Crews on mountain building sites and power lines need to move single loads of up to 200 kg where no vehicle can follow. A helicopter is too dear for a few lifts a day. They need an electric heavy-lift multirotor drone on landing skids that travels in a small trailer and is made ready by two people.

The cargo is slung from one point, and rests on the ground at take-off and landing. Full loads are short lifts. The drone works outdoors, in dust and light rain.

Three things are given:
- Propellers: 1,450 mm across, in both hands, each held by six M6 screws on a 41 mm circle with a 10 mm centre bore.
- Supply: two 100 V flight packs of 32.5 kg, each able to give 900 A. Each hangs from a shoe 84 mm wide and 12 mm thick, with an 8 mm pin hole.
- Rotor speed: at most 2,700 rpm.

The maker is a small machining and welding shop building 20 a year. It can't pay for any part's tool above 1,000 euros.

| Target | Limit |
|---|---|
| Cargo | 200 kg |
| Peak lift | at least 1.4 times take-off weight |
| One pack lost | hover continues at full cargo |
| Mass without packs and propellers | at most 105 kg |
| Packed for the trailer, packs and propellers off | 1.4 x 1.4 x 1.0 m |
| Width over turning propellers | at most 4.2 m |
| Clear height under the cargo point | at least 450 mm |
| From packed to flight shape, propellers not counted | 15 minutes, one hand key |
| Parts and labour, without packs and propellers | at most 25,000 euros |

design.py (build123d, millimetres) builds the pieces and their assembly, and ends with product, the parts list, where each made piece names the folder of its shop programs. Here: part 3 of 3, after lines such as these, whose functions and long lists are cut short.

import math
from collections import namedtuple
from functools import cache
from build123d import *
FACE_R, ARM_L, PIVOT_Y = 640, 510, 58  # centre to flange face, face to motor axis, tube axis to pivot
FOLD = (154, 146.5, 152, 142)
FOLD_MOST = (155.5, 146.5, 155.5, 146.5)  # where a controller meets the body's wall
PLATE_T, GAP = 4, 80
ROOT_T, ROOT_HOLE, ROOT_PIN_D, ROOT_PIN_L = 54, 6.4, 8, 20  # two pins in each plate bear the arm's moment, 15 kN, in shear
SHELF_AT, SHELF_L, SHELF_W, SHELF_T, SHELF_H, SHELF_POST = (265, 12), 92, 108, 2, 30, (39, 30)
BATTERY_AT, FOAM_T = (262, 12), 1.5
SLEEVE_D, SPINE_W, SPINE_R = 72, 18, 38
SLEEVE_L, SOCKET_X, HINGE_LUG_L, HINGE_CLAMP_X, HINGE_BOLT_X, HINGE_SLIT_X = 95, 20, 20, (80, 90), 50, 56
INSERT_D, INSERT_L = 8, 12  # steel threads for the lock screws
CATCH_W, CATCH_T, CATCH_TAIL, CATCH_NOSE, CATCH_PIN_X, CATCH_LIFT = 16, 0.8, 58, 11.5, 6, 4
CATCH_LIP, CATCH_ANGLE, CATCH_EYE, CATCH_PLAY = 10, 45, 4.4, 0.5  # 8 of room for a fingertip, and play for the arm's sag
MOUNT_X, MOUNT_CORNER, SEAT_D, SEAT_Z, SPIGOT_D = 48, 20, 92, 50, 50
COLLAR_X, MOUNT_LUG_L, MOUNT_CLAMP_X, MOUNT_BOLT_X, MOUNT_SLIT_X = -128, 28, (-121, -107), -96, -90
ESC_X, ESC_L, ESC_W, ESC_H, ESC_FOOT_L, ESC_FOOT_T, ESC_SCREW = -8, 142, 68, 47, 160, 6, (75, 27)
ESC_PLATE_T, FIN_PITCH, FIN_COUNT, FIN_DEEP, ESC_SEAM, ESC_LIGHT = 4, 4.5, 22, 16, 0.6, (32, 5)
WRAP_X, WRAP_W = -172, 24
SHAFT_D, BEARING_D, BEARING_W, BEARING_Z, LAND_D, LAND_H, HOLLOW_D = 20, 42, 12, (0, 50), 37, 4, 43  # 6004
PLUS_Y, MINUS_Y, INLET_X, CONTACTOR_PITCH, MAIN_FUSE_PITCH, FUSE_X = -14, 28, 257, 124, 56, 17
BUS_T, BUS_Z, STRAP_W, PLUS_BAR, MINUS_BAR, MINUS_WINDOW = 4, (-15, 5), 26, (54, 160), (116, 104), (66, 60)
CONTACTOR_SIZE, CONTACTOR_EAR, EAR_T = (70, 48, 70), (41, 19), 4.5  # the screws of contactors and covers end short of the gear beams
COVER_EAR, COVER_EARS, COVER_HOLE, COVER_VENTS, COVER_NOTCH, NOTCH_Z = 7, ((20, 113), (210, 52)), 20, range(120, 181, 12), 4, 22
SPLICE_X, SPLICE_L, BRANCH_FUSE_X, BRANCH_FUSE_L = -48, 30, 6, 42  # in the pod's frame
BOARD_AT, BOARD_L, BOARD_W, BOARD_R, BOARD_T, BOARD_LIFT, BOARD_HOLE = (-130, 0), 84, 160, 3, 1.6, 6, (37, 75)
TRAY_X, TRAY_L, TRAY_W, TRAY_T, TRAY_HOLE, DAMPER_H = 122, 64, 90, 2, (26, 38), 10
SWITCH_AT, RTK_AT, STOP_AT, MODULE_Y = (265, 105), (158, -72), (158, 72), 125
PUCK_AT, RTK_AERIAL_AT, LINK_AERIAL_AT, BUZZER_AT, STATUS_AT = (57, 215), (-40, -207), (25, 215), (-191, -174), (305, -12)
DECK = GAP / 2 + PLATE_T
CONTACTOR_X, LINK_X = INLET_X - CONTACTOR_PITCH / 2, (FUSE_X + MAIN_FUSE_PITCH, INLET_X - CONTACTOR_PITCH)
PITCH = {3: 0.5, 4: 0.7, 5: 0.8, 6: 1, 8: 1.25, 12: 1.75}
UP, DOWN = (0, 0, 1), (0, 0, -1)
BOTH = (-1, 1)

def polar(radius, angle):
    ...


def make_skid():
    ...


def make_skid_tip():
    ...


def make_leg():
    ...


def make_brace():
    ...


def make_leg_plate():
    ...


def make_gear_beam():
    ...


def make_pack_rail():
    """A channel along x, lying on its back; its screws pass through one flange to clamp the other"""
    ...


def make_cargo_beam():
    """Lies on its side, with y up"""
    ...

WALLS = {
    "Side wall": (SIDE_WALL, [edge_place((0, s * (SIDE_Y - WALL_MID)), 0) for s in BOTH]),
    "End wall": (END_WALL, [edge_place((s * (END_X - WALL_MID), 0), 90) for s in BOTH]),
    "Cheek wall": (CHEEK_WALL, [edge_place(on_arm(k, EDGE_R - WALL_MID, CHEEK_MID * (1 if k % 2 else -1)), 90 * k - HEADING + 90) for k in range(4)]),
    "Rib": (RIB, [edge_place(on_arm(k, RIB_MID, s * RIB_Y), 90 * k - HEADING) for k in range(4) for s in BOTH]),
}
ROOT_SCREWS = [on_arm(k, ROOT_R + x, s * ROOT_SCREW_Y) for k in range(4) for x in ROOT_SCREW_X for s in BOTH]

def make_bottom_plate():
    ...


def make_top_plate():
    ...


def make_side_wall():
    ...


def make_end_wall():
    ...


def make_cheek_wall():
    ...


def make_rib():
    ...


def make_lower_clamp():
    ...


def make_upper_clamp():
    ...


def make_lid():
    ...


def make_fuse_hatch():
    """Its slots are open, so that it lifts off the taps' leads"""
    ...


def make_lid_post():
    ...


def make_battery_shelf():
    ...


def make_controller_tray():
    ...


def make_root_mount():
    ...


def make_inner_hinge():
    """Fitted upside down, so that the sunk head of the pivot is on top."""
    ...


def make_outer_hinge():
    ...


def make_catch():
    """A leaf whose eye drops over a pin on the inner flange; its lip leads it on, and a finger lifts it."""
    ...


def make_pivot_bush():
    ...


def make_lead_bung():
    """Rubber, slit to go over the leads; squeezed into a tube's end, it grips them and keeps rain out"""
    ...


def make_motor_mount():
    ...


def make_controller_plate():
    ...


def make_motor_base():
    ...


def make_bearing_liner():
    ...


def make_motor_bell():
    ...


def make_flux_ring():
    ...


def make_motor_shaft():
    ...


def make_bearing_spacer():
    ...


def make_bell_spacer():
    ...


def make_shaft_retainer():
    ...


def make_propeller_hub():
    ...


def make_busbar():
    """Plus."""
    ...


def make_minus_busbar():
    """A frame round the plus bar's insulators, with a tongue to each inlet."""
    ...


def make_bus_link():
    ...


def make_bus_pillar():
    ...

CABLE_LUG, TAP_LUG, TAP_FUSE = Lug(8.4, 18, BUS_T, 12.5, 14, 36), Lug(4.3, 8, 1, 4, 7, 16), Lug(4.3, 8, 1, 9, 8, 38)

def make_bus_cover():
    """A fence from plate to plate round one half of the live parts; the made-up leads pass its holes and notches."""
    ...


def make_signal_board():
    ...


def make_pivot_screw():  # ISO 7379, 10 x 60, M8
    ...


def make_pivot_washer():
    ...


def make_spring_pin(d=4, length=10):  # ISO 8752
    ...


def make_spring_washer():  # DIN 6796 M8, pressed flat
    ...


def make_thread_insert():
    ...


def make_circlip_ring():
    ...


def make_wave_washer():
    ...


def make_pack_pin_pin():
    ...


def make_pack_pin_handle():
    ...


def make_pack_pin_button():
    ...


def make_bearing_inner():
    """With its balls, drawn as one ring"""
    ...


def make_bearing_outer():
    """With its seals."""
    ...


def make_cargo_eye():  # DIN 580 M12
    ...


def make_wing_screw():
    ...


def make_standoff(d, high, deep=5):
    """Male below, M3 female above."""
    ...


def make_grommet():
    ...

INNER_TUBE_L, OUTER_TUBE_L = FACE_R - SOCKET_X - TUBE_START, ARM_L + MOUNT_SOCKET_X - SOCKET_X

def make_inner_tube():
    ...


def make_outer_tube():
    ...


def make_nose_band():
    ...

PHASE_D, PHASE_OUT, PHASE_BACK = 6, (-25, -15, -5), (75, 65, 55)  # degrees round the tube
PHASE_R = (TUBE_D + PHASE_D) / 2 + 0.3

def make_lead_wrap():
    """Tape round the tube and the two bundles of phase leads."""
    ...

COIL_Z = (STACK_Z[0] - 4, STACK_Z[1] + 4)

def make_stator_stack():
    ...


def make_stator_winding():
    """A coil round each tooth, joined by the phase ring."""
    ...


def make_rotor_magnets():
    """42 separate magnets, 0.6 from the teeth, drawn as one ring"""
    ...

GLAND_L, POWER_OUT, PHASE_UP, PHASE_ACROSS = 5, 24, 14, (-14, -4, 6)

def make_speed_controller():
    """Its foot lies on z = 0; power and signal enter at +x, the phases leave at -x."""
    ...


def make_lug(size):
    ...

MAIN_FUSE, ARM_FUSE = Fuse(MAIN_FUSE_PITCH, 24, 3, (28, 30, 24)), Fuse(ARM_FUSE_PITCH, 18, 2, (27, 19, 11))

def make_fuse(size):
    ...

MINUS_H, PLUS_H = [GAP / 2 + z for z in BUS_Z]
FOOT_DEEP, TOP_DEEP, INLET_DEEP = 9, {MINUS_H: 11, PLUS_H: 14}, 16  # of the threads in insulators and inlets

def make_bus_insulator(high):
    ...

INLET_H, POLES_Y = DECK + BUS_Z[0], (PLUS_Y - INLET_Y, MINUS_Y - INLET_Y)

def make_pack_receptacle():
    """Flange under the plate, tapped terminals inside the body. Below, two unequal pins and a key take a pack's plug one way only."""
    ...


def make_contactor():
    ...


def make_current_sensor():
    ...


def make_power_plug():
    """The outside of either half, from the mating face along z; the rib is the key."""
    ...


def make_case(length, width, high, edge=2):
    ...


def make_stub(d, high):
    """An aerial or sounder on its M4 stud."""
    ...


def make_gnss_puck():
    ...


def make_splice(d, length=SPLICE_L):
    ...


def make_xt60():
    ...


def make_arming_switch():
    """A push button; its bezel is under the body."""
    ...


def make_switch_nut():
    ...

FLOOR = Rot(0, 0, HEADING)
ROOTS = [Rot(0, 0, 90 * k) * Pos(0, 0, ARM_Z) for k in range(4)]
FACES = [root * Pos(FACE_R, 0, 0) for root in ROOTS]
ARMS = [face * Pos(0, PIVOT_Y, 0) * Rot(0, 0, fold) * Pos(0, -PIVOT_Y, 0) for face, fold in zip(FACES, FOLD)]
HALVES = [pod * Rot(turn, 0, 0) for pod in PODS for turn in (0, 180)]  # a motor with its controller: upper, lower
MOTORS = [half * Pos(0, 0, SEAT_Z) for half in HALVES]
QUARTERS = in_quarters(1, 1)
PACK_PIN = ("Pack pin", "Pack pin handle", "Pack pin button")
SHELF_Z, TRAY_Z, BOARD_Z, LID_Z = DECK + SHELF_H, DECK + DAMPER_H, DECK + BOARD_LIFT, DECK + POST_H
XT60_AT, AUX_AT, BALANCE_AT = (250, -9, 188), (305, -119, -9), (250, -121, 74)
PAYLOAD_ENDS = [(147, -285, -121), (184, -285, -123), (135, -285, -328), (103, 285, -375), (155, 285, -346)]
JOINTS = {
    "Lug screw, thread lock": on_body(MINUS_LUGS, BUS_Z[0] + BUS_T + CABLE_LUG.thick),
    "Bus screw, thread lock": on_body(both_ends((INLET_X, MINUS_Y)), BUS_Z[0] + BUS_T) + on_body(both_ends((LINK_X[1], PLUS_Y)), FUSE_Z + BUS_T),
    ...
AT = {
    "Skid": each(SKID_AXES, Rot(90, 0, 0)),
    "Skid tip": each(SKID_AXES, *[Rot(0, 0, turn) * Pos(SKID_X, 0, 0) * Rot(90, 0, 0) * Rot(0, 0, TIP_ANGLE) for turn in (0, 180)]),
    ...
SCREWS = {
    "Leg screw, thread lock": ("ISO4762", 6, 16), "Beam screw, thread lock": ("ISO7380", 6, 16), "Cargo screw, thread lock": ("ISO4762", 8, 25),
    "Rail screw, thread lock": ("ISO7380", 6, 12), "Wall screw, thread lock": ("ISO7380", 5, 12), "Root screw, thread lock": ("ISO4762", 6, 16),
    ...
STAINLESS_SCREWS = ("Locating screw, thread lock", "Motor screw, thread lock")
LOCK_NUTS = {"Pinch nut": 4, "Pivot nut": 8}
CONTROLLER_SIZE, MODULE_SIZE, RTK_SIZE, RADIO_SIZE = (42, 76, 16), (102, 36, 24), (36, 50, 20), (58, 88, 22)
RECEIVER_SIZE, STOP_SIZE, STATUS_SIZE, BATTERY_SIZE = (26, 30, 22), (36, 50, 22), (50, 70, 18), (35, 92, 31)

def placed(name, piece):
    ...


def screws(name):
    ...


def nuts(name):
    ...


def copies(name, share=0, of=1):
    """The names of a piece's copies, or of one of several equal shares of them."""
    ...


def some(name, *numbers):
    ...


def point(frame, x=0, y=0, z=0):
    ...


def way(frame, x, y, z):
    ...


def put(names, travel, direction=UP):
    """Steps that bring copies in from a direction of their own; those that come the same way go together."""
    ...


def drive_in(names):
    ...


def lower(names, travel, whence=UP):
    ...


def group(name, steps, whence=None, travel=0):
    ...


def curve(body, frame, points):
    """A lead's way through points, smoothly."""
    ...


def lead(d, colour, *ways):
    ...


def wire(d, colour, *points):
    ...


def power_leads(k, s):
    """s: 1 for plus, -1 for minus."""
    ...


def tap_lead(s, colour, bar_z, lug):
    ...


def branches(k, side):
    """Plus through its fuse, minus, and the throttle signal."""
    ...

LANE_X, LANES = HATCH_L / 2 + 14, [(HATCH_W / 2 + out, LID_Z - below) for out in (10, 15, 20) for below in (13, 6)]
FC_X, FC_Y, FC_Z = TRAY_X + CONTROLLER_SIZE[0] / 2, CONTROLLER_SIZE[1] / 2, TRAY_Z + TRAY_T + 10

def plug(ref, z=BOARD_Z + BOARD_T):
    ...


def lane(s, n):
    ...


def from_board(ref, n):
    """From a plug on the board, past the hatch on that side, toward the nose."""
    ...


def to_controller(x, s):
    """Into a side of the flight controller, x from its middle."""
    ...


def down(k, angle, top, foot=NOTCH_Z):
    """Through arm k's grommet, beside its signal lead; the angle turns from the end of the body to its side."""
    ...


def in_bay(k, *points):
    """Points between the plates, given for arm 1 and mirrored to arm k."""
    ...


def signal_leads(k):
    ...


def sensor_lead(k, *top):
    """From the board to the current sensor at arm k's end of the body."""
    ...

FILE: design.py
def coil_lead(k, *top):
    """From the stop receiver to the contactor at arm k's end of the body."""
    face = QUARTERS[k][0] * PLUS_Y + CONTACTOR_SIZE[1] / 2
    return wire(3, "black", *top, *down(k, -40, top[-1][2]), *in_bay(k, (CONTACTOR_X, 75, NOTCH_Z), (CONTACTOR_X, face, NOTCH_Z)))


def at_stop_receiver(x):
    return [(STOP_AT[0] + x, STOP_AT[1] + STOP_SIZE[1] / 2 + y, DECK + 16) for y in (0, 16)]


def payload_lead(i, colour):
    end = PAYLOAD_ENDS[i]
    s, k, n = (1, 0, i - 3) if end[1] > 0 else (-1, 3, i)
    return wire(2.5, colour, *to_controller(3 * n - 5, s)[::-1], *down(k, 140 - 30 * n, FC_Z), (92 + 4 * n, s * 180, NOTCH_Z),
                (108 + 5 * i, s * 245, 18), (118 + 5 * i, s * 272, 18), (end[0], end[1], 0), (end[0], end[1], end[2] - 5))


def phase_lead(m, j):
    """From the controller, under the tape, round in a loop, and back to the winding."""
    on_tube = lambda x, angle: (x, -polar(PHASE_R, angle)[0], polar(PHASE_R, angle)[1])
    middle, swing = (PHASE_OUT[j] + PHASE_BACK[j]) / 2, (PHASE_BACK[j] - PHASE_OUT[j]) / 2
    start = (ESC_X - ESC_L / 2 - GLAND_L, -SPINE_R - ESC_PLATE_T - PHASE_UP, PHASE_ACROSS[j])
    loop = [on_tube(WRAP_X - WRAP_W / 2 - polar(PHASE_R * math.radians(swing), t)[1], middle - polar(swing, t)[0]) for t in range(0, 181, 30)]
    end = polar(60, 198 + 11 * j)
    points = [start, (start[0] - 16, *start[1:]), on_tube(WRAP_X + WRAP_W / 2 + 4, PHASE_OUT[j]), on_tube(WRAP_X, PHASE_OUT[j]), *loop,
              on_tube(WRAP_X, PHASE_BACK[j]), on_tube(WRAP_X + WRAP_W / 2 + 2, PHASE_BACK[j]), (COLLAR_X, -22 - 6.5 * j, 41 - 3 * j),
              (end[0] - 36, end[1] - 1, SEAT_Z - 3), (end[0] - 14, end[1], SEAT_Z + 3), (*end, SEAT_Z + COIL_Z[0] + 0.5)]
    return lead(PHASE_D, "black", curve(f"arm {m // 2 + 1}", HALVES[m], points))


def motor_steps(m):
    """The rotor lies shaft up and takes its spacers and upper bearing; the base is lowered over it, and the retainer draws the lower bearing home."""
    one = lambda name: copies(name, m, 8)
    bearing = lambda n: some("Bearing outer ring", 2 * m + n) + some("Bearing inner ring", 2 * m + n)
    up, under = way(MOTORS[m], *UP), way(MOTORS[m], *DOWN)
    base = ([{"put": one("Motor base")}] + put(one("Stator key"), 12) + lower(one("Stator stack") + one("Stator winding"), 55, up) + put(one("Bearing liner"), 20)
            + put(one("Wave washer"), 20) + lower(bearing(0), 25, under) + put(one("Circlip"), 10, DOWN))
    return ([{"put": one("Flux ring")}] + put(one("Rotor magnets"), 45, DOWN) + put(one("Motor bell"), 20) + drive_in(one("Rim screw, thread lock"))
            + put(one("Motor shaft"), 85) + put(one("Propeller hub"), 15) + drive_in(one("Hub screw, thread lock")) + put(one("Bell spacer"), 70, DOWN)
            + lower(bearing(1), 70, under) + put(one("Bearing spacer"), 55, DOWN) + group(f"stator {m + 1}", base, under, 75)
            + put(one("Shaft retainer"), 15) + drive_in(one("Retainer screw, thread lock")))


def located(k, n):
    return drive_in(copies("Locating screw, thread lock", 3 * k + n, 12))


def pinched(k, n):
    return drive_in(copies("Pinch screw", 4 * k + n, 16)) + put(copies("Pinch nut", 4 * k + n, 16), 40)


def inner_arm_steps(k):
    hinge = [{"put": some("Inner hinge", k)}] + put(some("Catch pin", k), 15)
    return ([{"put": some("Inner tube", k)}] + put(some("Lead bung", k), 15, DOWN) + group(f"inner hinge {k + 1}", hinge, way(ROOTS[k], 1, 0, 0), 85)
            + located(k, 0) + pinched(k, 1) + lower(some("Power plug", k) + some("Power socket", k), 50, way(FACES[k], 1, 0, 0)))


def outer_arm_steps(k):
    one = lambda name: copies(name, k, 4)
    hinge = [{"put": one("Outer hinge")}] + put(one("Pivot bush"), 20) + put(one("Thread insert"), 15, DOWN)
    steps = [{"put": one("Outer tube")}] + put(some("Lead bung", 4 + k), 15)
    if k in (0, 3):
        steps += put(copies("Nose band", k // 3, 2), 380)
    steps += (group(f"outer hinge {k + 1}", hinge, way(ARMS[k], -1, 0, 0), 85) + put(one("Catch"), 15) + located(k, 1) + pinched(k, 2)
              + put(one("Motor mount"), 90, (1, 0, 0)) + located(k, 2) + pinched(k, 3) + put(one("Power splice"), 110)
              + put(one("Signal splice") + one("Controller fuse"), 50) + put(one("Controller plate"), 20) + drive_in(one("Plate screw, thread lock")))
    for m in (2 * k, 2 * k + 1):
        steps += group(f"motor {m + 1}", motor_steps(m), way(MOTORS[m], *UP), 25) + put(copies("Motor screw, thread lock", m, 8), 95)
    return steps + put(one("Speed controller"), 60) + drive_in(one("Controller screw, thread lock")) + [{"put": one("Lead wrap"), "in_place": "wound"}]


def half_of(name, top):
    return copies(name, top, 2)


def made(name, material, finish):
    return {"folder": name.lower().replace(" ", "_"), "material": material, "finish": finish}


def bought(what, material, finish, grams, *threads, **more):
    return {"bought": what, "material": material, "finish": finish, "grams": grams, **({"threads": list(threads)} if threads else {}), **more}


def thread(male, d, z0, z1, pitch=None, y=0):
    return {"male": male, "d": d, "pitch": pitch or PITCH[d], "from": [0, y, z0], "to": [0, y, z1]}


if __name__ == "__main__":
    assembly = Compound(children=[
        *placed("Bottom plate", make_bottom_plate()),  # Bottom plate
        *placed("Top plate", make_top_plate()),  # Top plate
        *placed("Skid", make_skid()),  # Skid
        *placed("Skid tip", make_skid_tip()),  # Skid tip
        *placed("Leg", make_leg()),  # Leg
        *placed("Brace", make_brace()),  # Brace
        *placed("Leg plate", make_leg_plate()),  # Leg plate
        *screws("Leg screw, thread lock"),  # Leg screw, thread lock

        *placed("Gear beam", make_gear_beam()),  # Gear beam
        *screws("Beam screw, thread lock"),  # Beam screw, thread lock
        *placed("Cargo beam", make_cargo_beam()),  # Cargo beam
        *screws("Cargo screw, thread lock"),  # Cargo screw, thread lock
        *placed("Cargo eye, thread lock", make_cargo_eye()),  # Cargo eye, thread lock
        *placed("Pack rail", make_pack_rail()),  # Pack rail
        *screws("Rail screw, thread lock"),  # Rail screw, thread lock
        *placed("Pack pin", make_pack_pin_pin()),  # Pack pin
        *placed("Pack pin handle", make_pack_pin_handle()),  # Pack pin handle
        *placed("Pack pin button", make_pack_pin_button()),  # Pack pin button
        *placed("Side wall", make_side_wall()),  # Side wall
        *placed("End wall", make_end_wall()),  # End wall
        *placed("Cheek wall", make_cheek_wall()),  # Cheek wall
        *placed("Rib", make_rib()),  # Rib
        *screws("Wall screw, thread lock"),  # Wall screw, thread lock
        *placed("Root mount", make_root_mount()),  # Root mount
        *screws("Root screw, thread lock"),  # Root screw, thread lock
        *placed("Root pin", make_spring_pin(ROOT_PIN_D, ROOT_PIN_L)),  # Root pin
        *placed("Lower clamp", make_lower_clamp()),  # Lower clamp
        *placed("Upper clamp", make_upper_clamp()),  # Upper clamp
        *screws("Clamp bolt, thread lock"),  # Clamp bolt, thread lock
        *placed("Inner tube", make_inner_tube()),  # Inner tube
        *placed("Outer tube", make_outer_tube()),  # Outer tube
        *placed("Nose band", make_nose_band()),  # Nose band
        *placed("Lead bung", make_lead_bung()),  # Lead bung
        *screws("Locating screw, thread lock"),  # Locating screw, thread lock
        *screws("Collar screw, thread lock"),  # Collar screw, thread lock
        *screws("Pinch screw"),  # Pinch screw
        *nuts("Pinch nut"),  # Pinch nut
        *placed("Inner hinge", make_inner_hinge()),  # Inner hinge
        *placed("Outer hinge", make_outer_hinge()),  # Outer hinge
        *placed("Thread insert", make_thread_insert()),  # Thread insert
        *placed("Pivot screw", make_pivot_screw()),  # Pivot screw
        *placed("Pivot washer", make_pivot_washer()),  # Pivot washer
        *nuts("Pivot nut"),  # Pivot nut
        *placed("Pivot bush", make_pivot_bush()),  # Pivot bush
        *placed("Catch", make_catch()),  # Catch
        *placed("Catch pin", make_spring_pin()),  # Catch pin
        *screws("Lock screw, thread lock"),  # Lock screw, thread lock
        *placed("Power plug", make_power_plug()),  # Power plug
        *placed("Power socket", make_power_plug()),  # Power socket
        *placed("Motor mount", make_motor_mount()),  # Motor mount
        *placed("Controller plate", make_controller_plate()),  # Controller plate
        *screws("Plate screw, thread lock"),  # Plate screw, thread lock
        *placed("Speed controller", make_speed_controller()),  # Speed controller
        *screws("Controller screw, thread lock"),  # Controller screw, thread lock
        *placed("Lead wrap", make_lead_wrap()),  # Lead wrap
        *placed("Power splice", make_splice(20)),  # Power splice
        *placed("Controller fuse", make_splice(18, BRANCH_FUSE_L)),  # Controller fuse
        *placed("Signal splice", make_splice(8)),  # Signal splice
        *placed("Motor base", make_motor_base()),  # Motor base
        *screws("Motor screw, thread lock"),  # Motor screw, thread lock
        *placed("Stator key", make_spring_pin()),  # Stator key
        *placed("Stator stack", make_stator_stack()),  # Stator stack
        *placed("Stator winding", make_stator_winding()),  # Stator winding
        *placed("Rotor magnets", make_rotor_magnets()),  # Rotor magnets
        *placed("Flux ring", make_flux_ring()),  # Flux ring
        *placed("Motor bell", make_motor_bell()),  # Motor bell
        *screws("Rim screw, thread lock"),  # Rim screw, thread lock
        *placed("Motor shaft", make_motor_shaft()),  # Motor shaft
        *placed("Bearing outer ring", make_bearing_outer()),  # Bearing outer ring
        *placed("Bearing inner ring", make_bearing_inner()),  # Bearing inner ring
        *placed("Circlip", make_circlip_ring()),  # Circlip
        *placed("Bearing liner", make_bearing_liner()),  # Bearing liner
        *placed("Wave washer", make_wave_washer()),  # Wave washer
        *placed("Bearing spacer", make_bearing_spacer()),  # Bearing spacer
        *placed("Bell spacer", make_bell_spacer()),  # Bell spacer
        *placed("Shaft retainer", make_shaft_retainer()),  # Shaft retainer
        *screws("Retainer screw, thread lock"),  # Retainer screw, thread lock
        *placed("Propeller hub", make_propeller_hub()),  # Propeller hub
        *screws("Hub screw, thread lock"),  # Hub screw, thread lock
        *placed("Pack receptacle", make_pack_receptacle()),  # Pack receptacle
        *screws("Receptacle screw, thread lock"),  # Receptacle screw, thread lock
        *placed("Bus pillar", make_bus_pillar()),  # Bus pillar
        *placed("Current sensor", make_current_sensor()),  # Current sensor
        *placed("Contactor", make_contactor()),  # Contactor
        *screws("Contactor screw, thread lock"),  # Contactor screw, thread lock
        *placed("Bus link", make_bus_link()),  # Bus link
        *placed("Main fuse", make_fuse(MAIN_FUSE)),  # Main fuse
        *placed("Busbar", make_busbar()),  # Busbar
        *placed("Minus busbar", make_minus_busbar()),  # Minus busbar
        *placed("Bus insulator", make_bus_insulator(PLUS_H)),  # Bus insulator
        *placed("Low insulator", make_bus_insulator(MINUS_H)),  # Low insulator
        *screws("Insulator screw, thread lock"),  # Insulator screw, thread lock
        *placed("Arm fuse", make_fuse(ARM_FUSE)),  # Arm fuse
        *placed("Spring washer", make_spring_washer()),  # Spring washer
        *screws("Bus screw, thread lock"),  # Bus screw, thread lock
        *screws("Fuse screw, thread lock"),  # Fuse screw, thread lock
        *screws("Pillar screw, thread lock"),  # Pillar screw, thread lock
        *placed("Cable lug", make_lug(CABLE_LUG)),  # Cable lug
        *screws("Lug screw, thread lock"),  # Lug screw, thread lock
        *placed("Tap lug", make_lug(TAP_LUG)),  # Tap lug
        *placed("Tap fuse", make_lug(TAP_FUSE)),  # Tap fuse
        *screws("Tap screw, thread lock"),  # Tap screw, thread lock
        *placed("Bus cover", make_bus_cover()),  # Bus cover
        *screws("Cover screw, thread lock"),  # Cover screw, thread lock
        *placed("Arming switch", make_arming_switch()),  # Arming switch
        *placed("Switch nut", make_switch_nut()),  # Switch nut
        *placed("Status unit", make_case(*STATUS_SIZE)),  # Status unit
        *placed("Status lamp", make_case(9, 11, 3, 1)),  # Status lamp
        *placed("Grommet", make_grommet()),  # Grommet
        *placed("Fuse hatch", make_fuse_hatch()),  # Fuse hatch
        *screws("Hatch screw, thread lock"),  # Hatch screw, thread lock
        *placed("Lid post", make_lid_post()),  # Lid post
        *screws("Post screw, thread lock"),  # Post screw, thread lock
        *placed("Lid", make_lid()),  # Lid
        *placed("Wing screw", make_wing_screw()),  # Wing screw
        *placed("Board standoff", make_standoff(5.5, BOARD_LIFT)),  # Board standoff
        *placed("Signal board", make_signal_board()),  # Signal board
        *placed("Damper", make_standoff(10, DAMPER_H, 4.5)),  # Damper
        *placed("Controller tray", make_controller_tray()),  # Controller tray
        *placed("Flight controller", make_case(*CONTROLLER_SIZE)),  # Flight controller
        *placed("Shelf standoff", make_standoff(5.5, SHELF_H)),  # Shelf standoff
        *placed("Battery shelf", make_battery_shelf()),  # Battery shelf
        *screws("Avionics screw, thread lock"),  # Avionics screw, thread lock
        *placed("Battery pad", make_case(*BATTERY_SIZE[:2], FOAM_T, 0.3)),  # Battery pad
        *placed("Avionics battery", make_case(*BATTERY_SIZE)),  # Avionics battery
        *placed("Data radio", make_case(*RADIO_SIZE)),  # Data radio
        *placed("Command receiver", make_case(*RECEIVER_SIZE, 1)),  # Command receiver
        *placed("Power module", make_case(*MODULE_SIZE, 8)),  # Power module
        *placed("RTK receiver", make_case(*RTK_SIZE, 4)),  # RTK receiver
        *placed("Stop receiver", make_case(*STOP_SIZE)),  # Stop receiver
        *placed("GNSS puck", make_gnss_puck()),  # GNSS puck
        *placed("RTK aerial", make_stub(21, 38)),  # RTK aerial
        *placed("Link aerial", make_stub(21, 60)),  # Link aerial
        *placed("Buzzer", make_stub(31, 18)),  # Buzzer
        *placed("XT60 plug", make_xt60()),  # XT60 plug
        *placed("Balance plug", make_case(5, 13, 8, 0.5)),  # Balance plug
        *placed("Payload plug", make_case(8, 3, 14, 0.5)),  # Payload plug
    ])

    BLACK, AL, HARD_AL, STAINLESS = "black anodised", "aluminium 6061-T6", "aluminium 7075-T6", "stainless steel 304"
    MOTOR_KIT = "frameless outrunner motor 144 x 36, keyed bore 96, 36 slots 42 poles, 100 V, 40 N m in the propeller's wash, 65 N m peak, sensorless"
    BEARING = "sealed ball bearing 6004-2RS C3, 20 x 42 x 12"
    TUBE = "roll-wrapped carbon fibre tube 65 x 60 with 45 degree plies and an outer glass ply, cut to {:g}, jig-drilled, edges sealed"
    MADE = {
        (STAINLESS, "polished stainless steel"): ("Skid", "Skid tip", "Leg", "Brace", "Leg plate"),
        (HARD_AL, BLACK): ("Bottom plate", "Top plate", "Root mount", "Inner hinge", "Outer hinge", "Motor mount"),
        (AL, BLACK): ("Gear beam", "Cargo beam", "Pack rail", *WALLS, "Lower clamp", "Upper clamp", "Controller plate", "Battery shelf", "Controller tray",
                      "Motor base", "Motor bell"),
        (HARD_AL, "#d4d6d9 anodised"): ("Propeller hub",),
        (HARD_AL, "aluminium"): ("Bearing spacer", "Bell spacer", "Shaft retainer"),
        ("phosphor bronze", "tin"): ("Pivot bush",),
        ("PA12", "black plastic"): ("Bus cover",),
        (AL, "red anodised"): ("Lid post",),
        ("phenolic laminate", "#6f7b8a plastic"): ("Lid",),
        ("phenolic laminate", "black plastic"): ("Fuse hatch",),
        ("rubber EPDM", "black rubber"): ("Lead bung",),
        ("stainless steel 420", "stainless steel"): ("Bearing liner",),
        ("mild steel S235", "black paint"): ("Flux ring",),
        ("alloy steel 42CrMo4", "zinc steel"): ("Motor shaft",),
        ("copper", "tin"): ("Busbar", "Minus busbar", "Bus link", "Bus pillar"),
        ("FR4", "green"): ("Signal board",),
    }
    ROTOR = ("Rotor magnets", "Flux ring", "Motor bell", "Rim screw, thread lock", "Motor shaft", "Bearing inner ring", "Bearing spacer", "Bell spacer",
             "Shaft retainer", "Retainer screw, thread lock", "Propeller hub", "Hub screw, thread lock")
    ON_ARM = ("Outer hinge", "Pivot bush", "Catch", "Outer tube", "Motor mount", "Controller plate", "Plate screw, thread lock", "Speed controller", "Controller screw, thread lock",
              "Thread insert", "Lead wrap", "Power splice", "Controller fuse", "Signal splice", "Motor base", "Motor screw, thread lock", "Stator key", "Stator stack",
              "Stator winding", "Bearing outer ring", "Circlip", "Bearing liner", "Wave washer")
    FOLDS, CATCHES = [f"fold {k + 1}" for k in range(4)], [f"catch {k + 1}" for k in range(4)]
    ROTORS = [f"{level} rotor {k + 1}" for k in range(4) for level in ("upper", "lower")]
    SENSE = (1, 1, -1, -1, 1, 1, -1, -1)  # about each motor's own axis, so the two of a pod turn against each other
    # These stick by foam tape, and the battery by hook and loop, so that it comes off by hand
    STUCK = {"Flight controller": "Controller tray-1", "Battery pad": "Battery shelf-1", "Avionics battery": "Battery pad-1", "Status unit": "Bottom plate-1",
             **dict.fromkeys(("Data radio", "Command receiver", "Power module", "RTK receiver", "Stop receiver"), "Top plate-1")}
    LOW_Z, BATTERY_Z = DECK + 4, SHELF_Z + SHELF_T + FOAM_T

    product = {
        "name": "Heavy-lift coaxial X8 multirotor drone with folding arms",
        "yearly": 20,
        "balances": True,
        "pieces": {
            **{name: made(name, material, finish) for (material, finish), names in MADE.items() for name in names},
            "Catch": {**made("Catch", "stainless spring steel 301", "blackened steel"), "flexible": True},
            **{name: {"bought": f"{standard} M{d}x{length}", "finish": "stainless steel" if name in STAINLESS_SCREWS else "blackened steel"}
               for name, (standard, d, length) in SCREWS.items()},
            **{name: {"bought": f"ISO10511 M{d}", "finish": "stainless steel"} for name, d in LOCK_NUTS.items()},
            "Pivot washer": {"bought": "ISO7089 M8"},
            **{name: bought("slotted spring pin ISO 8752 4 x 10, heavy duty, stainless", "stainless spring steel", "stainless steel", 0.6) for name in ("Catch pin", "Stator key")},
            "Root pin": bought("slotted spring pin ISO 8752 8 x 20, heavy duty, stainless", "stainless spring steel", "stainless steel", 4.6),
            "Bearing outer ring": bought(BEARING, "bearing steel", "steel", 46),
            "Bearing inner ring": bought(BEARING, "bearing steel", "steel", 23),
            "Circlip": bought("bore circlip DIN 472 42 x 1.75, groove 44.5 x 1.85", "spring steel", "blackened steel", 5.434),
            "Wave washer": bought("wave spring washer for bearing 6004, 41.6 x 35 x 0.5, 75 N", "spring steel", "steel", 1.6, flexible=True),
            "Spring washer": bought("conical spring washer DIN 6796 M8", "spring steel", "zinc steel", 3.1),
            "Thread insert": bought("key-locking thread insert M6 in M8, 12 long, self-locking, stainless", "stainless steel", "stainless steel", 2,
                                    thread(True, INSERT_D, 0, INSERT_L), thread(False, 6, 0, INSERT_L)),
            **{name: bought("ball lock pin 8 x 20, T handle, stainless, 28 kN double shear", *more) for name, more in
               zip(PACK_PIN, (("stainless steel 304", "stainless steel", 16.1), ("pa6", "black plastic", 8.5), ("aluminium", "red", 0.81)))},
            "Pivot screw": bought("shoulder screw 10 x 60, M8, ISO 7379, 12.9", "alloy steel, hardened", "steel", 52, thread(True, 8, -60, -73)),
            "Cargo eye, thread lock": bought("eye bolt DIN580 M12, 340 kg, stainless A2", "stainless steel 304", "stainless steel", 163, thread(True, 12, 0, -20.5)),
            "Inner tube": bought(TUBE.format(INNER_TUBE_L), "carbon fibre", "#2a2c30 plastic", 305),
            "Outer tube": bought(TUBE.format(OUTER_TUBE_L), "carbon fibre", "#2a2c30 plastic", 340),
            "Nose band": bought("heat-shrink marking sleeve 83 long", "PVC", "#e8281c plastic", 6),
            "Lead wrap": bought("harness tape 24 wide", "PVC", "black plastic", 4),
            **{name: bought("two-pole plug and socket with 14 mm contacts and 4 signal pins, keyed, latching, mated, 450 A 150 V", "copper in PA66", "black plastic", 95)
               for name in ("Power plug", "Power socket")},
            "Power splice": bought("crimp splice terminal 50 mm2 to 2 x 25 mm2, heat-shrunk", "copper, tinned", "black plastic", 35),
            "Controller fuse": bought("in-line fuse 225 A 150 V DC with crimp ends for 25 mm2, heat-shrunk", "copper and ceramic", "black plastic", 30),
            "Signal splice": bought("Y splice connector, 4 wires to 2 x 2, heat-shrunk", "PA6", "black plastic", 2),
            "Stator stack": bought(MOTOR_KIT, "laminated silicon steel", "#30332f paint", 1540),
            "Stator winding": bought(MOTOR_KIT, "copper, varnished", "copper", 740),
            "Rotor magnets": bought(MOTOR_KIT, "neodymium magnets", "nickel", 420),
            "Speed controller": bought("brushless speed controller (ESC) 24S, 150 V 300 A, sensorless, finned case", "aluminium", "#9aa0a4 anodised", 720),
            "Pack receptacle": bought("two-pole battery receptacle 900 A 1000 V, keyed, touch-proof, M8 terminals", "copper in PA66", "orange plastic", 330,
                                      *[thread(False, 8, INLET_H, INLET_H - INLET_DEEP, y=y) for y in POLES_Y]),
            "Current sensor": bought("Hall-effect ring current sensor 1000 A, 5 V", "PBT", "black plastic", 40),
            "Contactor": bought("latching DC contactor 900 A 150 V with precharge, 12 V pulse coil", "copper in PA66", "black plastic", 700),
            **{name: bought(f"standoff insulator 25 x {high:g}, M8 inserts", "glass-filled polyester", "#a02a20 plastic", grams,
                            thread(False, 8, 0, FOOT_DEEP), thread(False, 8, high, high - TOP_DEEP[high]))
               for name, high, grams in (("Bus insulator", PLUS_H, 48), ("Low insulator", MINUS_H, 29))},
            "Main fuse": bought("bolt-down fuse 900 A 150 V DC, M8 holes 56 apart", "copper and ceramic", "tin", 95),
            "Arm fuse": bought("bolt-down fuse 450 A 150 V DC, M8 holes 51 apart", "copper and ceramic", "tin", 25),
            "Tap lug": bought("bare ring terminal 1.5 mm2, M4", "copper, tinned", "tin", 1),
            "Tap fuse": bought("in-line fuse 2 A 250 V DC in a holder with M4 ring terminal", "copper in PA66", "black plastic", 5),
            "Cable lug": bought("bare ring terminal 50 mm2, M8", "copper, tinned", "tin", 28),
            "Arming switch": bought("push button switch M12, 2 A 36 V, with lamp", "stainless steel", "stainless steel", 14, thread(True, 12, 0, 14, 1)),
            "Switch nut": bought("panel nut M12 x 1", "brass", "nickel", 2, thread(False, 12, 0, 2.5, 1)),
            "Status unit": bought("status light and CAN node 5 V 1 W", "ABS", "black plastic", 45),
            "Status lamp": bought("status light and CAN node 5 V 1 W", "PC", "#2a7bff plastic", 1),
            "Grommet": bought("rubber grommet for a 25 mm hole, 25 x 19, 4 mm panel", "rubber", "black rubber", 4),
            "Wing screw": bought("thumb screw M4 x 10 with plastic wing knob and nylon locking patch", "steel and PA6", "#1450e0 plastic", 3, thread(True, 4, 0, -10)),
            "Board standoff": bought("male-female standoff M3 x 6 + 4", "brass", "brass", 1.2, thread(True, 3, 0, -PLATE_T), thread(False, 3, BOARD_LIFT, BOARD_LIFT - 5)),
            "Shelf standoff": bought("male-female standoff M3 x 30 + 4", "aluminium", "red anodised", 2, thread(True, 3, 0, -PLATE_T), thread(False, 3, SHELF_H, SHELF_H - 5)),
            "Damper": bought("vibration mount 10 x 10 M3, stud and tapped hole", "steel and rubber", "black rubber", 2.5, thread(True, 3, 0, -PLATE_T), thread(False, 3, DAMPER_H, DAMPER_H - 4.5)),
            "Flight controller": bought("flight controller 5 V 3 W with gyros, accelerometers, barometer, two power inputs and a separate servo rail", "ABS", "dark grey plastic", 75),
            "Avionics battery": bought("lithium polymer battery 3S 11.1 V 2.6 Ah with protection board and thermistor", "lithium cells", "black plastic", 210),
            "Battery pad": bought("self-adhesive hook-and-loop pad 1.5 thick", "fabric", "black rubber", 1),
            "Data radio": bought("telemetry radio transceiver module 5 V 2 W", "ABS", "black plastic", 110),
            "Command receiver": bought("radio control receiver 5 V 0.5 W", "ABS", "black plastic", 18),
            "Power module": bought("power module, DC-DC converter 100 V to 12 V 5 A, fused, with voltage sensor", "potted module", "black plastic", 150),
            "RTK receiver": bought("RTK satellite receiver 5 V 1 W with heading from two antennas", "ABS", "black plastic", 55),
            "Stop receiver": bought("radio emergency stop receiver 12 V 1 W with two relay outputs for latching contactors", "ABS", "black plastic", 50),
            "GNSS puck": bought("GNSS antenna with compass on mast, 5 V", "ABS", "dark grey plastic", 48, thread(True, 4, 0, -PLATE_T)),
            "RTK aerial": bought("helical RTK antenna on M4 stud", "ABS", "black plastic", 18, thread(True, 4, 0, -PLATE_T)),
            "Link aerial": bought("stub antenna on M4 stud", "ABS", "black plastic", 22, thread(True, 4, 0, -PLATE_T)),
            "Buzzer": bought("piezo buzzer 5 V on M4 stud", "ABS", "black plastic", 10, thread(True, 4, 0, -PLATE_T)),
            "XT60 plug": bought("XT60 plug and socket, mated, 30 A", "PA6", "#f2b21c plastic", 7),
            "Balance plug": bought("JST XH plug, 4 pins", "PA6", "white plastic", 0.5),
            "Payload plug": bought("servo plug, 3 pins", "PA6", "black plastic", 0.5),
        },
        "bodies": {
            "frame": ["Bottom plate-1"],
            **{f"arm {k + 1}": [c for name in ON_ARM for c in copies(name, k, 4)] + (copies("Nose band", k // 3, 2) if k in (0, 3) else [])
               + some("Lead bung", 4 + k) + copies("Locating screw, thread lock", k, 4)[2:]
               + [c for name in ("Pinch screw", "Pinch nut") for c in copies(name, k, 4)[8:]] for k in range(4)},
            **{rotor: [c for name in ROTOR for c in copies(name, m, 8)] for m, rotor in enumerate(ROTORS)},
        },
        "joins": [
            # TIG
            *[[f"{name}-{i + 1}", f"Skid-{i // 2 + 1}", "weld"] for name in ("Leg", "Skid tip") for i in range(4)],
            *[[f"Leg plate-{i + 1}", f"Leg-{i + 1}", "weld"] for i in range(4)],
            *[[f"Brace-{brace}", f"Leg-{leg}", "weld"] for brace, leg in ((1, 1), (1, 4), (2, 2), (2, 3))],
            # The sockets are anodised right through and the tubes put in with sealant, so that no carbon touches bare aluminium
            *[[f"{name}-{k}", f"{tube} tube-{k}", "clamp"] for k in range(1, 5) for name, tube in
              (("Root mount", "Inner"), ("Upper clamp", "Inner"), ("Inner hinge", "Inner"), ("Outer hinge", "Outer"), ("Motor mount", "Outer"))],
            *[[bush, f"Outer hinge-{i // 2 + 1}", "press"] for i, bush in enumerate(copies("Pivot bush"))],
            *[[f"Catch pin-{k}", f"Inner hinge-{k}", "press"] for k in range(1, 5)],
            *[[pin, held, "press"] for i, pin in enumerate(copies("Root pin")) for held in (f"Root mount-{i // 2 % 4 + 1}", ("Bottom plate-1", "Top plate-1")[i // 8])],
            *[[bung, f"{('Inner', 'Outer')[i // 4]} tube-{i % 4 + 1}", "press"] for i, bung in enumerate(copies("Lead bung"))],
            *[[f"Current sensor-{i}", f"Pack receptacle-{i}", "glue"] for i in (1, 2)],
            # The bands are shrunk on, and the tape holds by its own adhesive
            *[[band, f"Outer tube-{1 + 3 * (i // 2)}", "glue"] for i, band in enumerate(copies("Nose band"))],
            *[[f"Lead wrap-{k}", f"Outer tube-{k}", "glue"] for k in range(1, 5)],
            # The stator is warmed and shrunk on, over its key, and the liner chilled and shrunk in
            *[[f"{a}-{m}", f"{b}-{m}", how] for m in range(1, 9) for a, b, how in
              (("Stator stack", "Motor base", "press"), ("Stator key", "Motor base", "press"), ("Bearing liner", "Motor base", "press"),
               ("Rotor magnets", "Flux ring", "glue"), ("Motor shaft", "Motor bell", "press"))],
            # The lower bearing goes in with retaining compound, which holds it when the base is hot; the upper one slides in its liner
            *[[f"Bearing outer ring-{2 * m + 1}", f"Motor base-{m + 1}", "press"] for m in range(8)],
            *[[f"Bearing inner ring-{i + 1}", f"Motor shaft-{i // 2 + 1}", "press"] for i in range(16)],
            *[[copy, on, "glue"] for name, on in STUCK.items() for copy in copies(name)],
            *[[grommet, "Top plate-1", "snap"] for grommet in copies("Grommet")],
            *[[f"Circlip-{m}", f"Motor base-{m}", "snap"] for m in range(1, 9)],
            *[[f"Pack pin-{i}", f"Pack rail-{2 * i}", "snap"] for i in (1, 2)],  # its balls spring out behind the upper flange
            # Folded, the lock screws lie on the deck. In flight they bolt each pair of flanges together at the four corners and carry
            # 745 N m of bending, 5.1 kN each of 10 kN preload; their lock is in the steel inserts, and bears reuse. Here they stay on the deck
            *[[screw, "Top plate-1", "rests"] for screw in copies("Lock screw, thread lock")],
        ],
        "limbs": [{"name": CATCHES[k], "of": f"Catch-{k + 1}", "box": [[-2 * CATCH_NOSE, -CATCH_W, -1], [HINGE_BOLT_X - 6, CATCH_W, CATCH_LIP]],
                   "at": point(AT["Catch"][k], HINGE_BOLT_X - 6, 0, CATCH_T / 2), "axis": way(AT["Catch"][k], 0, 1, 0), "range": [0, CATCH_LIFT]} for k in range(4)],
        # The pivot nut draws the fork onto the bushes' flanges, and so sets the friction that holds a folded arm; the fork is drawn
        # as machined, 0.1 wider. The catch need only be lifted for the first degrees. The arms may be opened in any order: without packs
        # it stands to 31 degrees folded or open, and to 17 with both arms of one side out
        "joints": [
            *[{"name": FOLDS[k], "type": "hinge", "on": "frame", "moves": f"arm {k + 1}", "at": point(FACES[k], y=PIVOT_Y), "axis": UP,
               "range": [-FOLD[k], FOLD_MOST[k] - FOLD[k]], "after": {CATCHES[k]: CATCH_LIFT}, "holds_by": [f"Pivot bush-{2 * k + 1}", f"Inner hinge-{k + 1}"]} for k in range(4)],
            *[{"name": rotor, "type": "hinge", "on": f"arm {m // 2 + 1}", "moves": rotor, "at": point(MOTORS[m], z=BEARING_Z[1] / 2), "axis": way(MOTORS[m], *UP)}
              for m, rotor in enumerate(ROTORS)],
        ],
        "stops": [{"joint": FOLDS[k], "at": -FOLD[k], "between": [f"Outer hinge-{k + 1}", f"Inner hinge-{k + 1}"]} for k in range(4)],
        # A pair of 1,450 mm propellers lifts 22.5 N for each N m of a motor: 900 N at the rated torque and 1,460 N at the peak.
        # With 200 kg of cargo, 72 kg of packs and propellers and 7 kg of leads, a pod carries 898 N.
        "drives": [{"joint": rotor, "by": [f"Stator stack-{m + 1}", f"Rotor magnets-{m + 1}"], "rated": 40, "peak": 65, "speed": 16200} for m, rotor in enumerate(ROTORS)],
        "tools": [{"on": "Cargo eye, thread lock-1", "at": point(AT["Cargo eye, thread lock"][0], z=43), "payload_kg": 200}],
        # 100 V, 790 A in hover and 1,680 A for seconds. Two flight packs with their own protection plug into the keyed receptacles. Each feeds the
        #   busbars through a current sensor, a 900 A contactor and a 900 A fuse: 840 A at the peak, and either alone bears the hover.
        #   Each arm takes 420 A at the peak through a 450 A fuse, two 50 mm2 silicone leads and a 450 A plug; each 300 A controller takes 210 A through
        #   a 225 A fuse and 25 mm2 leads, and has three phase leads to its motor's winding. The motors are sensorless and have no brakes.
        # Stop: the button is on the crew's transmitter, outside the propellers. The stop receiver pulses both contactors open, which cuts all drives;
        #   they latch, so a lost link or supply changes nothing in flight. The arming switch is read by the flight controller, on the ground only.
        # 12 V, 3 A: two power modules, tapped from the busbars through 2 A fuses (J2, J3), and the back-up battery (J1); the stop receiver takes it from J10.
        # 5 V, 3 x 2 A, each from its own fuse and converter: two for the flight controller's two inputs (J4, J11), either of which carries it with the
        #   receivers, radio, compass, buzzer and status light (1.7 A); the third for its servo rail and the payload leads alone (J5, J12).
        # Sensing: J4 and J11 also bring the flight controller the bus voltage (from J2, J3) and each pack's current (from J13, J14).
        # Throttle: the upper motors' through J5, the lower motors' through J12, straight on to the controllers of arms 1 to 4 (J6 to J9).
        # Heading comes from the two satellite antennas. The compass, near an arm's leads, serves before take-off and is corrected by the measured current.
        "cables": [
            # All four arms' plugs are mated, and their leads cross the hinges alike, on a radius of 4.2 diameters or more. As an arm is swung out,
            # the plug and the loop's 230 mm go into the open tubes
            *[cable for k in range(4) for s in BOTH for cable in power_leads(k, s) + branches(k, s)],
            *[cable for k in range(4) for cable in signal_leads(k)],
            *[phase_lead(m, j) for m in range(8) for j in range(3)],
            # busbars to power modules, power modules to board
            *[tap_lead(s, *pole) for s in BOTH for pole in zip(("black", "red"), BUS_Z, (TAP_LUG, TAP_FUSE))],
            *[wire(4, "black", (-MODULE_SIZE[0] / 2, s * (MODULE_Y - 8), DECK + 12), (-LANE_X, s * (MODULE_Y - 8), DECK + 12), (-LANE_X - 10, s * 80, DECK + 24), plug(ref, DECK + 24), plug(ref))
              for s, ref in ((1, "J2"), (-1, "J3"))],
            # back-up battery through its plug to the board; its balance lead
            *[wire(4, colour, (XT60_AT[0] + 3 * s, XT60_AT[1] + 3 * s, BATTERY_Z + BATTERY_SIZE[2]), (XT60_AT[0] + 3 * s, XT60_AT[1] + 3 * s, XT60_AT[2]))
              for colour, s in (("red", 1), ("black", -1))],
            wire(4, "black", (XT60_AT[0] - 3, XT60_AT[1], XT60_AT[2]), (XT60_AT[0] - 3, XT60_AT[1], 150), (214, -26, 112), (206, -26, LANES[3][1]), (135, -98, LANES[3][1]),
                 *from_board("J1", 3)[::-1]),
            wire(3, "red", (BALANCE_AT[0], SHELF_AT[1] - BATTERY_SIZE[1] / 2, BATTERY_Z + 6), (BALANCE_AT[0], -60, BATTERY_Z + 6), (BALANCE_AT[0], BALANCE_AT[1] + 20, BALANCE_AT[2]), (BALANCE_AT[0], BALANCE_AT[1] - 3, BALANCE_AT[2])),
            # board to flight controller: power with sensing, and throttles
            *[wire(4, colour, *from_board(ref, n), *to_controller(x, s)) for s, refs in ((1, ("J4", "J5")), (-1, ("J11", "J12")))
              for ref, colour, n, x in zip(refs, ("black", "white"), (0, 1), (-16, -10))],
            # current sensors to the board; board to stop receiver, and on to the contactors; arming switch
            sensor_lead(0, *from_board("J13", 4)), sensor_lead(2, plug("J14"), plug("J14", LANES[4][1])),
            wire(3, "red", *from_board("J10", 3), (125, 130, LANES[3][1]), *at_stop_receiver(8)[::-1]),
            coil_lead(0, *at_stop_receiver(-10)), coil_lead(1, *at_stop_receiver(-1), (120, 126, LANES[2][1]), *lane(1, 2)[::-1]),
            wire(3, "black", *to_controller(4, 1)[::-1], *down(0, 50, FC_Z), (175, 108, NOTCH_Z), (*SWITCH_AT, NOTCH_Z), (*SWITCH_AT, 22 - DECK)),
            # sensors, radios and signals to the flight controller
            wire(3, "black", (PUCK_AT[0], PUCK_AT[1] - 9, LOW_Z), (PUCK_AT[0], 170, LOW_Z), (TRAY_X + 12, 145, FC_Z), *to_controller(12, 1)),
            wire(3, "black", (PUCK_AT[0] + 9, PUCK_AT[1], LOW_Z), (95, PUCK_AT[1], LOW_Z), (200, 110, LOW_Z), (200, RTK_AT[1], LOW_Z + 4), (RTK_AT[0] + RTK_SIZE[0] / 2, RTK_AT[1], LOW_Z + 4)),
            wire(3, "black", (BUZZER_AT[0] + 15.5, BUZZER_AT[1], LOW_Z), (-150, BUZZER_AT[1], LOW_Z), (-100, -148, LOW_Z), (TRAY_X + 12, -146, LOW_Z), (TRAY_X + 12, -100, FC_Z), *to_controller(12, -1)),
            wire(3, "black", (RTK_AERIAL_AT[0], RTK_AERIAL_AT[1] + 10.5, LOW_Z), (RTK_AERIAL_AT[0], -158, LOW_Z), (RTK_AT[0], -152, LOW_Z + 4), (RTK_AT[0], RTK_AT[1] - RTK_SIZE[1] / 2, LOW_Z + 4)),
            wire(3, "black", (165, RTK_AT[1] + RTK_SIZE[1] / 2, DECK + 14), (165, -26, FC_Z), (FC_X, -26, FC_Z)),
            wire(3, "black", (LINK_AERIAL_AT[0], LINK_AERIAL_AT[1] - 10.5, LOW_Z), (LINK_AERIAL_AT[0], 160, LOW_Z), (135, 150, LOW_Z), (190, 105, LOW_Z), (190, 26, LOW_Z + 6),
                 (SHELF_AT[0] - RADIO_SIZE[0] / 2, 26, LOW_Z + 6)),
            wire(3, "red", (SHELF_AT[0] - RADIO_SIZE[0] / 2, 16, DECK + 14), (195, 16, DECK + 14), (165, 16, FC_Z), (FC_X, 16, FC_Z)),
            wire(3, "black", (SHELF_AT[0] + 36, SHELF_AT[1] + 58, LOW_Z), (220, SHELF_AT[1] + 58, LOW_Z), (185, 32, FC_Z), (FC_X, 32, FC_Z)),
            wire(4, "red", *to_controller(6, -1)[::-1], *down(3, 0, FC_Z), (175, -100, NOTCH_Z), (240, -100, 26), (285, -135, 26), (296, -128, 2), AUX_AT),
            wire(4, "red", AUX_AT, (317, -107, -27), (325, -75, -27), (STATUS_AT[0] + 15, STATUS_AT[1] - 35, -30)),
            # spare three-wire leads for the cargo release and lights
            *[payload_lead(i, colour) for i, colour in enumerate(("white", "#b06060", "#b06060", "white", "white"))],
        ],
        # The leads, with their lugs, plugs and splices, are made up first and drawn in as these are put
        "order": [
            *group("gear", [{"put": ["Skid-1"]}, *put(some("Leg", 0, 1), 30, (1, 0, 0)), *lower(copies("Brace"), 30, way(FLOOR, 0, -1, 0)),
                            *group("second skid", [{"put": ["Skid-2"]}, *put(some("Leg", 2, 3), 30, (1, 0, 0))], way(FLOOR, 0, -1, 0), 30),
                            *put(copies("Skid tip"), 20, (1, 0, 0)), *put(copies("Leg plate"), 20)]),
            *put(copies("Gear beam"), 30), *drive_in(copies("Leg screw, thread lock")),
            {"put": ["Cargo beam-1"], "path": [[0, 0, -100], point(FLOOR, 600)]}, *drive_in(copies("Cargo screw, thread lock")), *put(["Cargo eye, thread lock-1"], 30),
            {"put": copies("Pack rail"), "path": [[0, 0, -30], point(FLOOR, 700)]}, *put(copies("Rail screw, thread lock"), 40),
            *group("tub", [{"put": ["Bottom plate-1"]}, *put(copies("Root mount"), 20), *lower(copies("Lower clamp"), 20), *drive_in(copies("Root screw, thread lock")[:-len(ROOT_SCREWS)]),
                           *put(half_of("Root pin", 0), 25), *[step for name in WALLS for step in lower(copies(name), 90)], *drive_in(half_of("Wall screw, thread lock", 0)),
                           *put(copies("Pack receptacle"), 35, DOWN), *drive_in(copies("Receptacle screw, thread lock")),
                           *put(copies("Bus insulator") + copies("Low insulator"), 50), *drive_in(copies("Insulator screw, thread lock")),
                           *put(["Arming switch-1"], 30, DOWN), *put(["Switch nut-1"], 25), *lower(["Status unit-1", "Status lamp-1"], 90)], UP, 40),
            *drive_in(copies("Beam screw, thread lock")),
            *put(copies("Bus cover"), 85), *drive_in(copies("Cover screw, thread lock")),
            *[step for name in ("Minus busbar", "Bus pillar", "Current sensor", "Cable lug", "Tap lug", "Busbar", "Bus link", "Contactor", "Main fuse", "Arm fuse",
                                "Tap fuse", "Spring washer") for step in put(copies(name), 85)],
            *[step for name in (*JOINTS, "Contactor screw, thread lock", "Tap screw, thread lock") for step in drive_in(copies(name))],
            *[step for k in range(4) for step in group(f"inner arm {k + 1}", inner_arm_steps(k), way(ROOTS[k], 1, 0, 0), 190)
              + drive_in(copies("Collar screw, thread lock", k, 4)) + pinched(k, 0)],
            *lower(copies("Upper clamp"), 45),
            *group("deck", [{"put": ["Top plate-1"]}, *put(copies("Grommet"), 12), *put(copies("Lid post"), 15), *drive_in(copies("Post screw, thread lock"))], UP, 20),
            *put(half_of("Root pin", 1), 25), *drive_in(copies("Root screw, thread lock")[-len(ROOT_SCREWS):]), *drive_in(copies("Clamp bolt, thread lock")),
            *drive_in(half_of("Wall screw, thread lock", 1)), *put(["Fuse hatch-1"], 20), *drive_in(copies("Hatch screw, thread lock")),
            *[step for k in range(4) for step in group(f"outer arm {k + 1}", outer_arm_steps(k), way(ROOTS[k], 1, 0.4, 0), 60)
              + put(some("Pivot screw", k), 80) + put(some("Pivot washer", k), 18) + put(some("Pivot nut", k), 16)],
            *[step for name in ("Board standoff", "Damper", "Shelf standoff", "RTK aerial", "Link aerial", "GNSS puck", "Buzzer", "Power module", "RTK receiver", "Stop receiver",
                                "Data radio", "Command receiver", "Signal board", "Controller tray", "Battery shelf") for step in put(copies(name), 50)],
            *drive_in(copies("Avionics screw, thread lock")), *put(["Flight controller-1"], 40), *put(["Battery pad-1"], 30), *put(["Avionics battery-1"], 30),
            *lower(["XT60 plug-1", "Balance plug-1"], 30), *lower(["XT60 plug-2"], 60, way(FLOOR, 1, -1, 0)), *lower(copies("Payload plug"), 20, DOWN),
            *put(["Lid-1"], 20), *put(copies("Wing screw"), 15), *lower([copy for name in PACK_PIN for copy in copies(name)], 35, DOWN), *lower(copies("Lock screw, thread lock"), 20),
        ],
        "show": [
            {"move": {**dict.fromkeys(CATCHES, CATCH_LIFT)}, "seconds": 0.2},
            {"move": {fold: -angle for fold, angle in zip(FOLDS, FOLD)}, "seconds": 2.5},
            {"move": dict.fromkeys(CATCHES, 0), "seconds": 0.3},
            {"move": {rotor: 1080 * sense for rotor, sense in zip(ROTORS, SENSE)}, "seconds": 3, "steady": True},
        ],
        "beside": copies("Lock screw, thread lock"),
        "carries": [{"on": ["Cargo eye, thread lock-1"], "newtons": 1960}, {"on": copies("Pack rail"), "newtons": 640}],
        "spec": {"grams": 78000, "volts": 100, "use": "outdoor, vehicle", "rpm": 2700},
    }
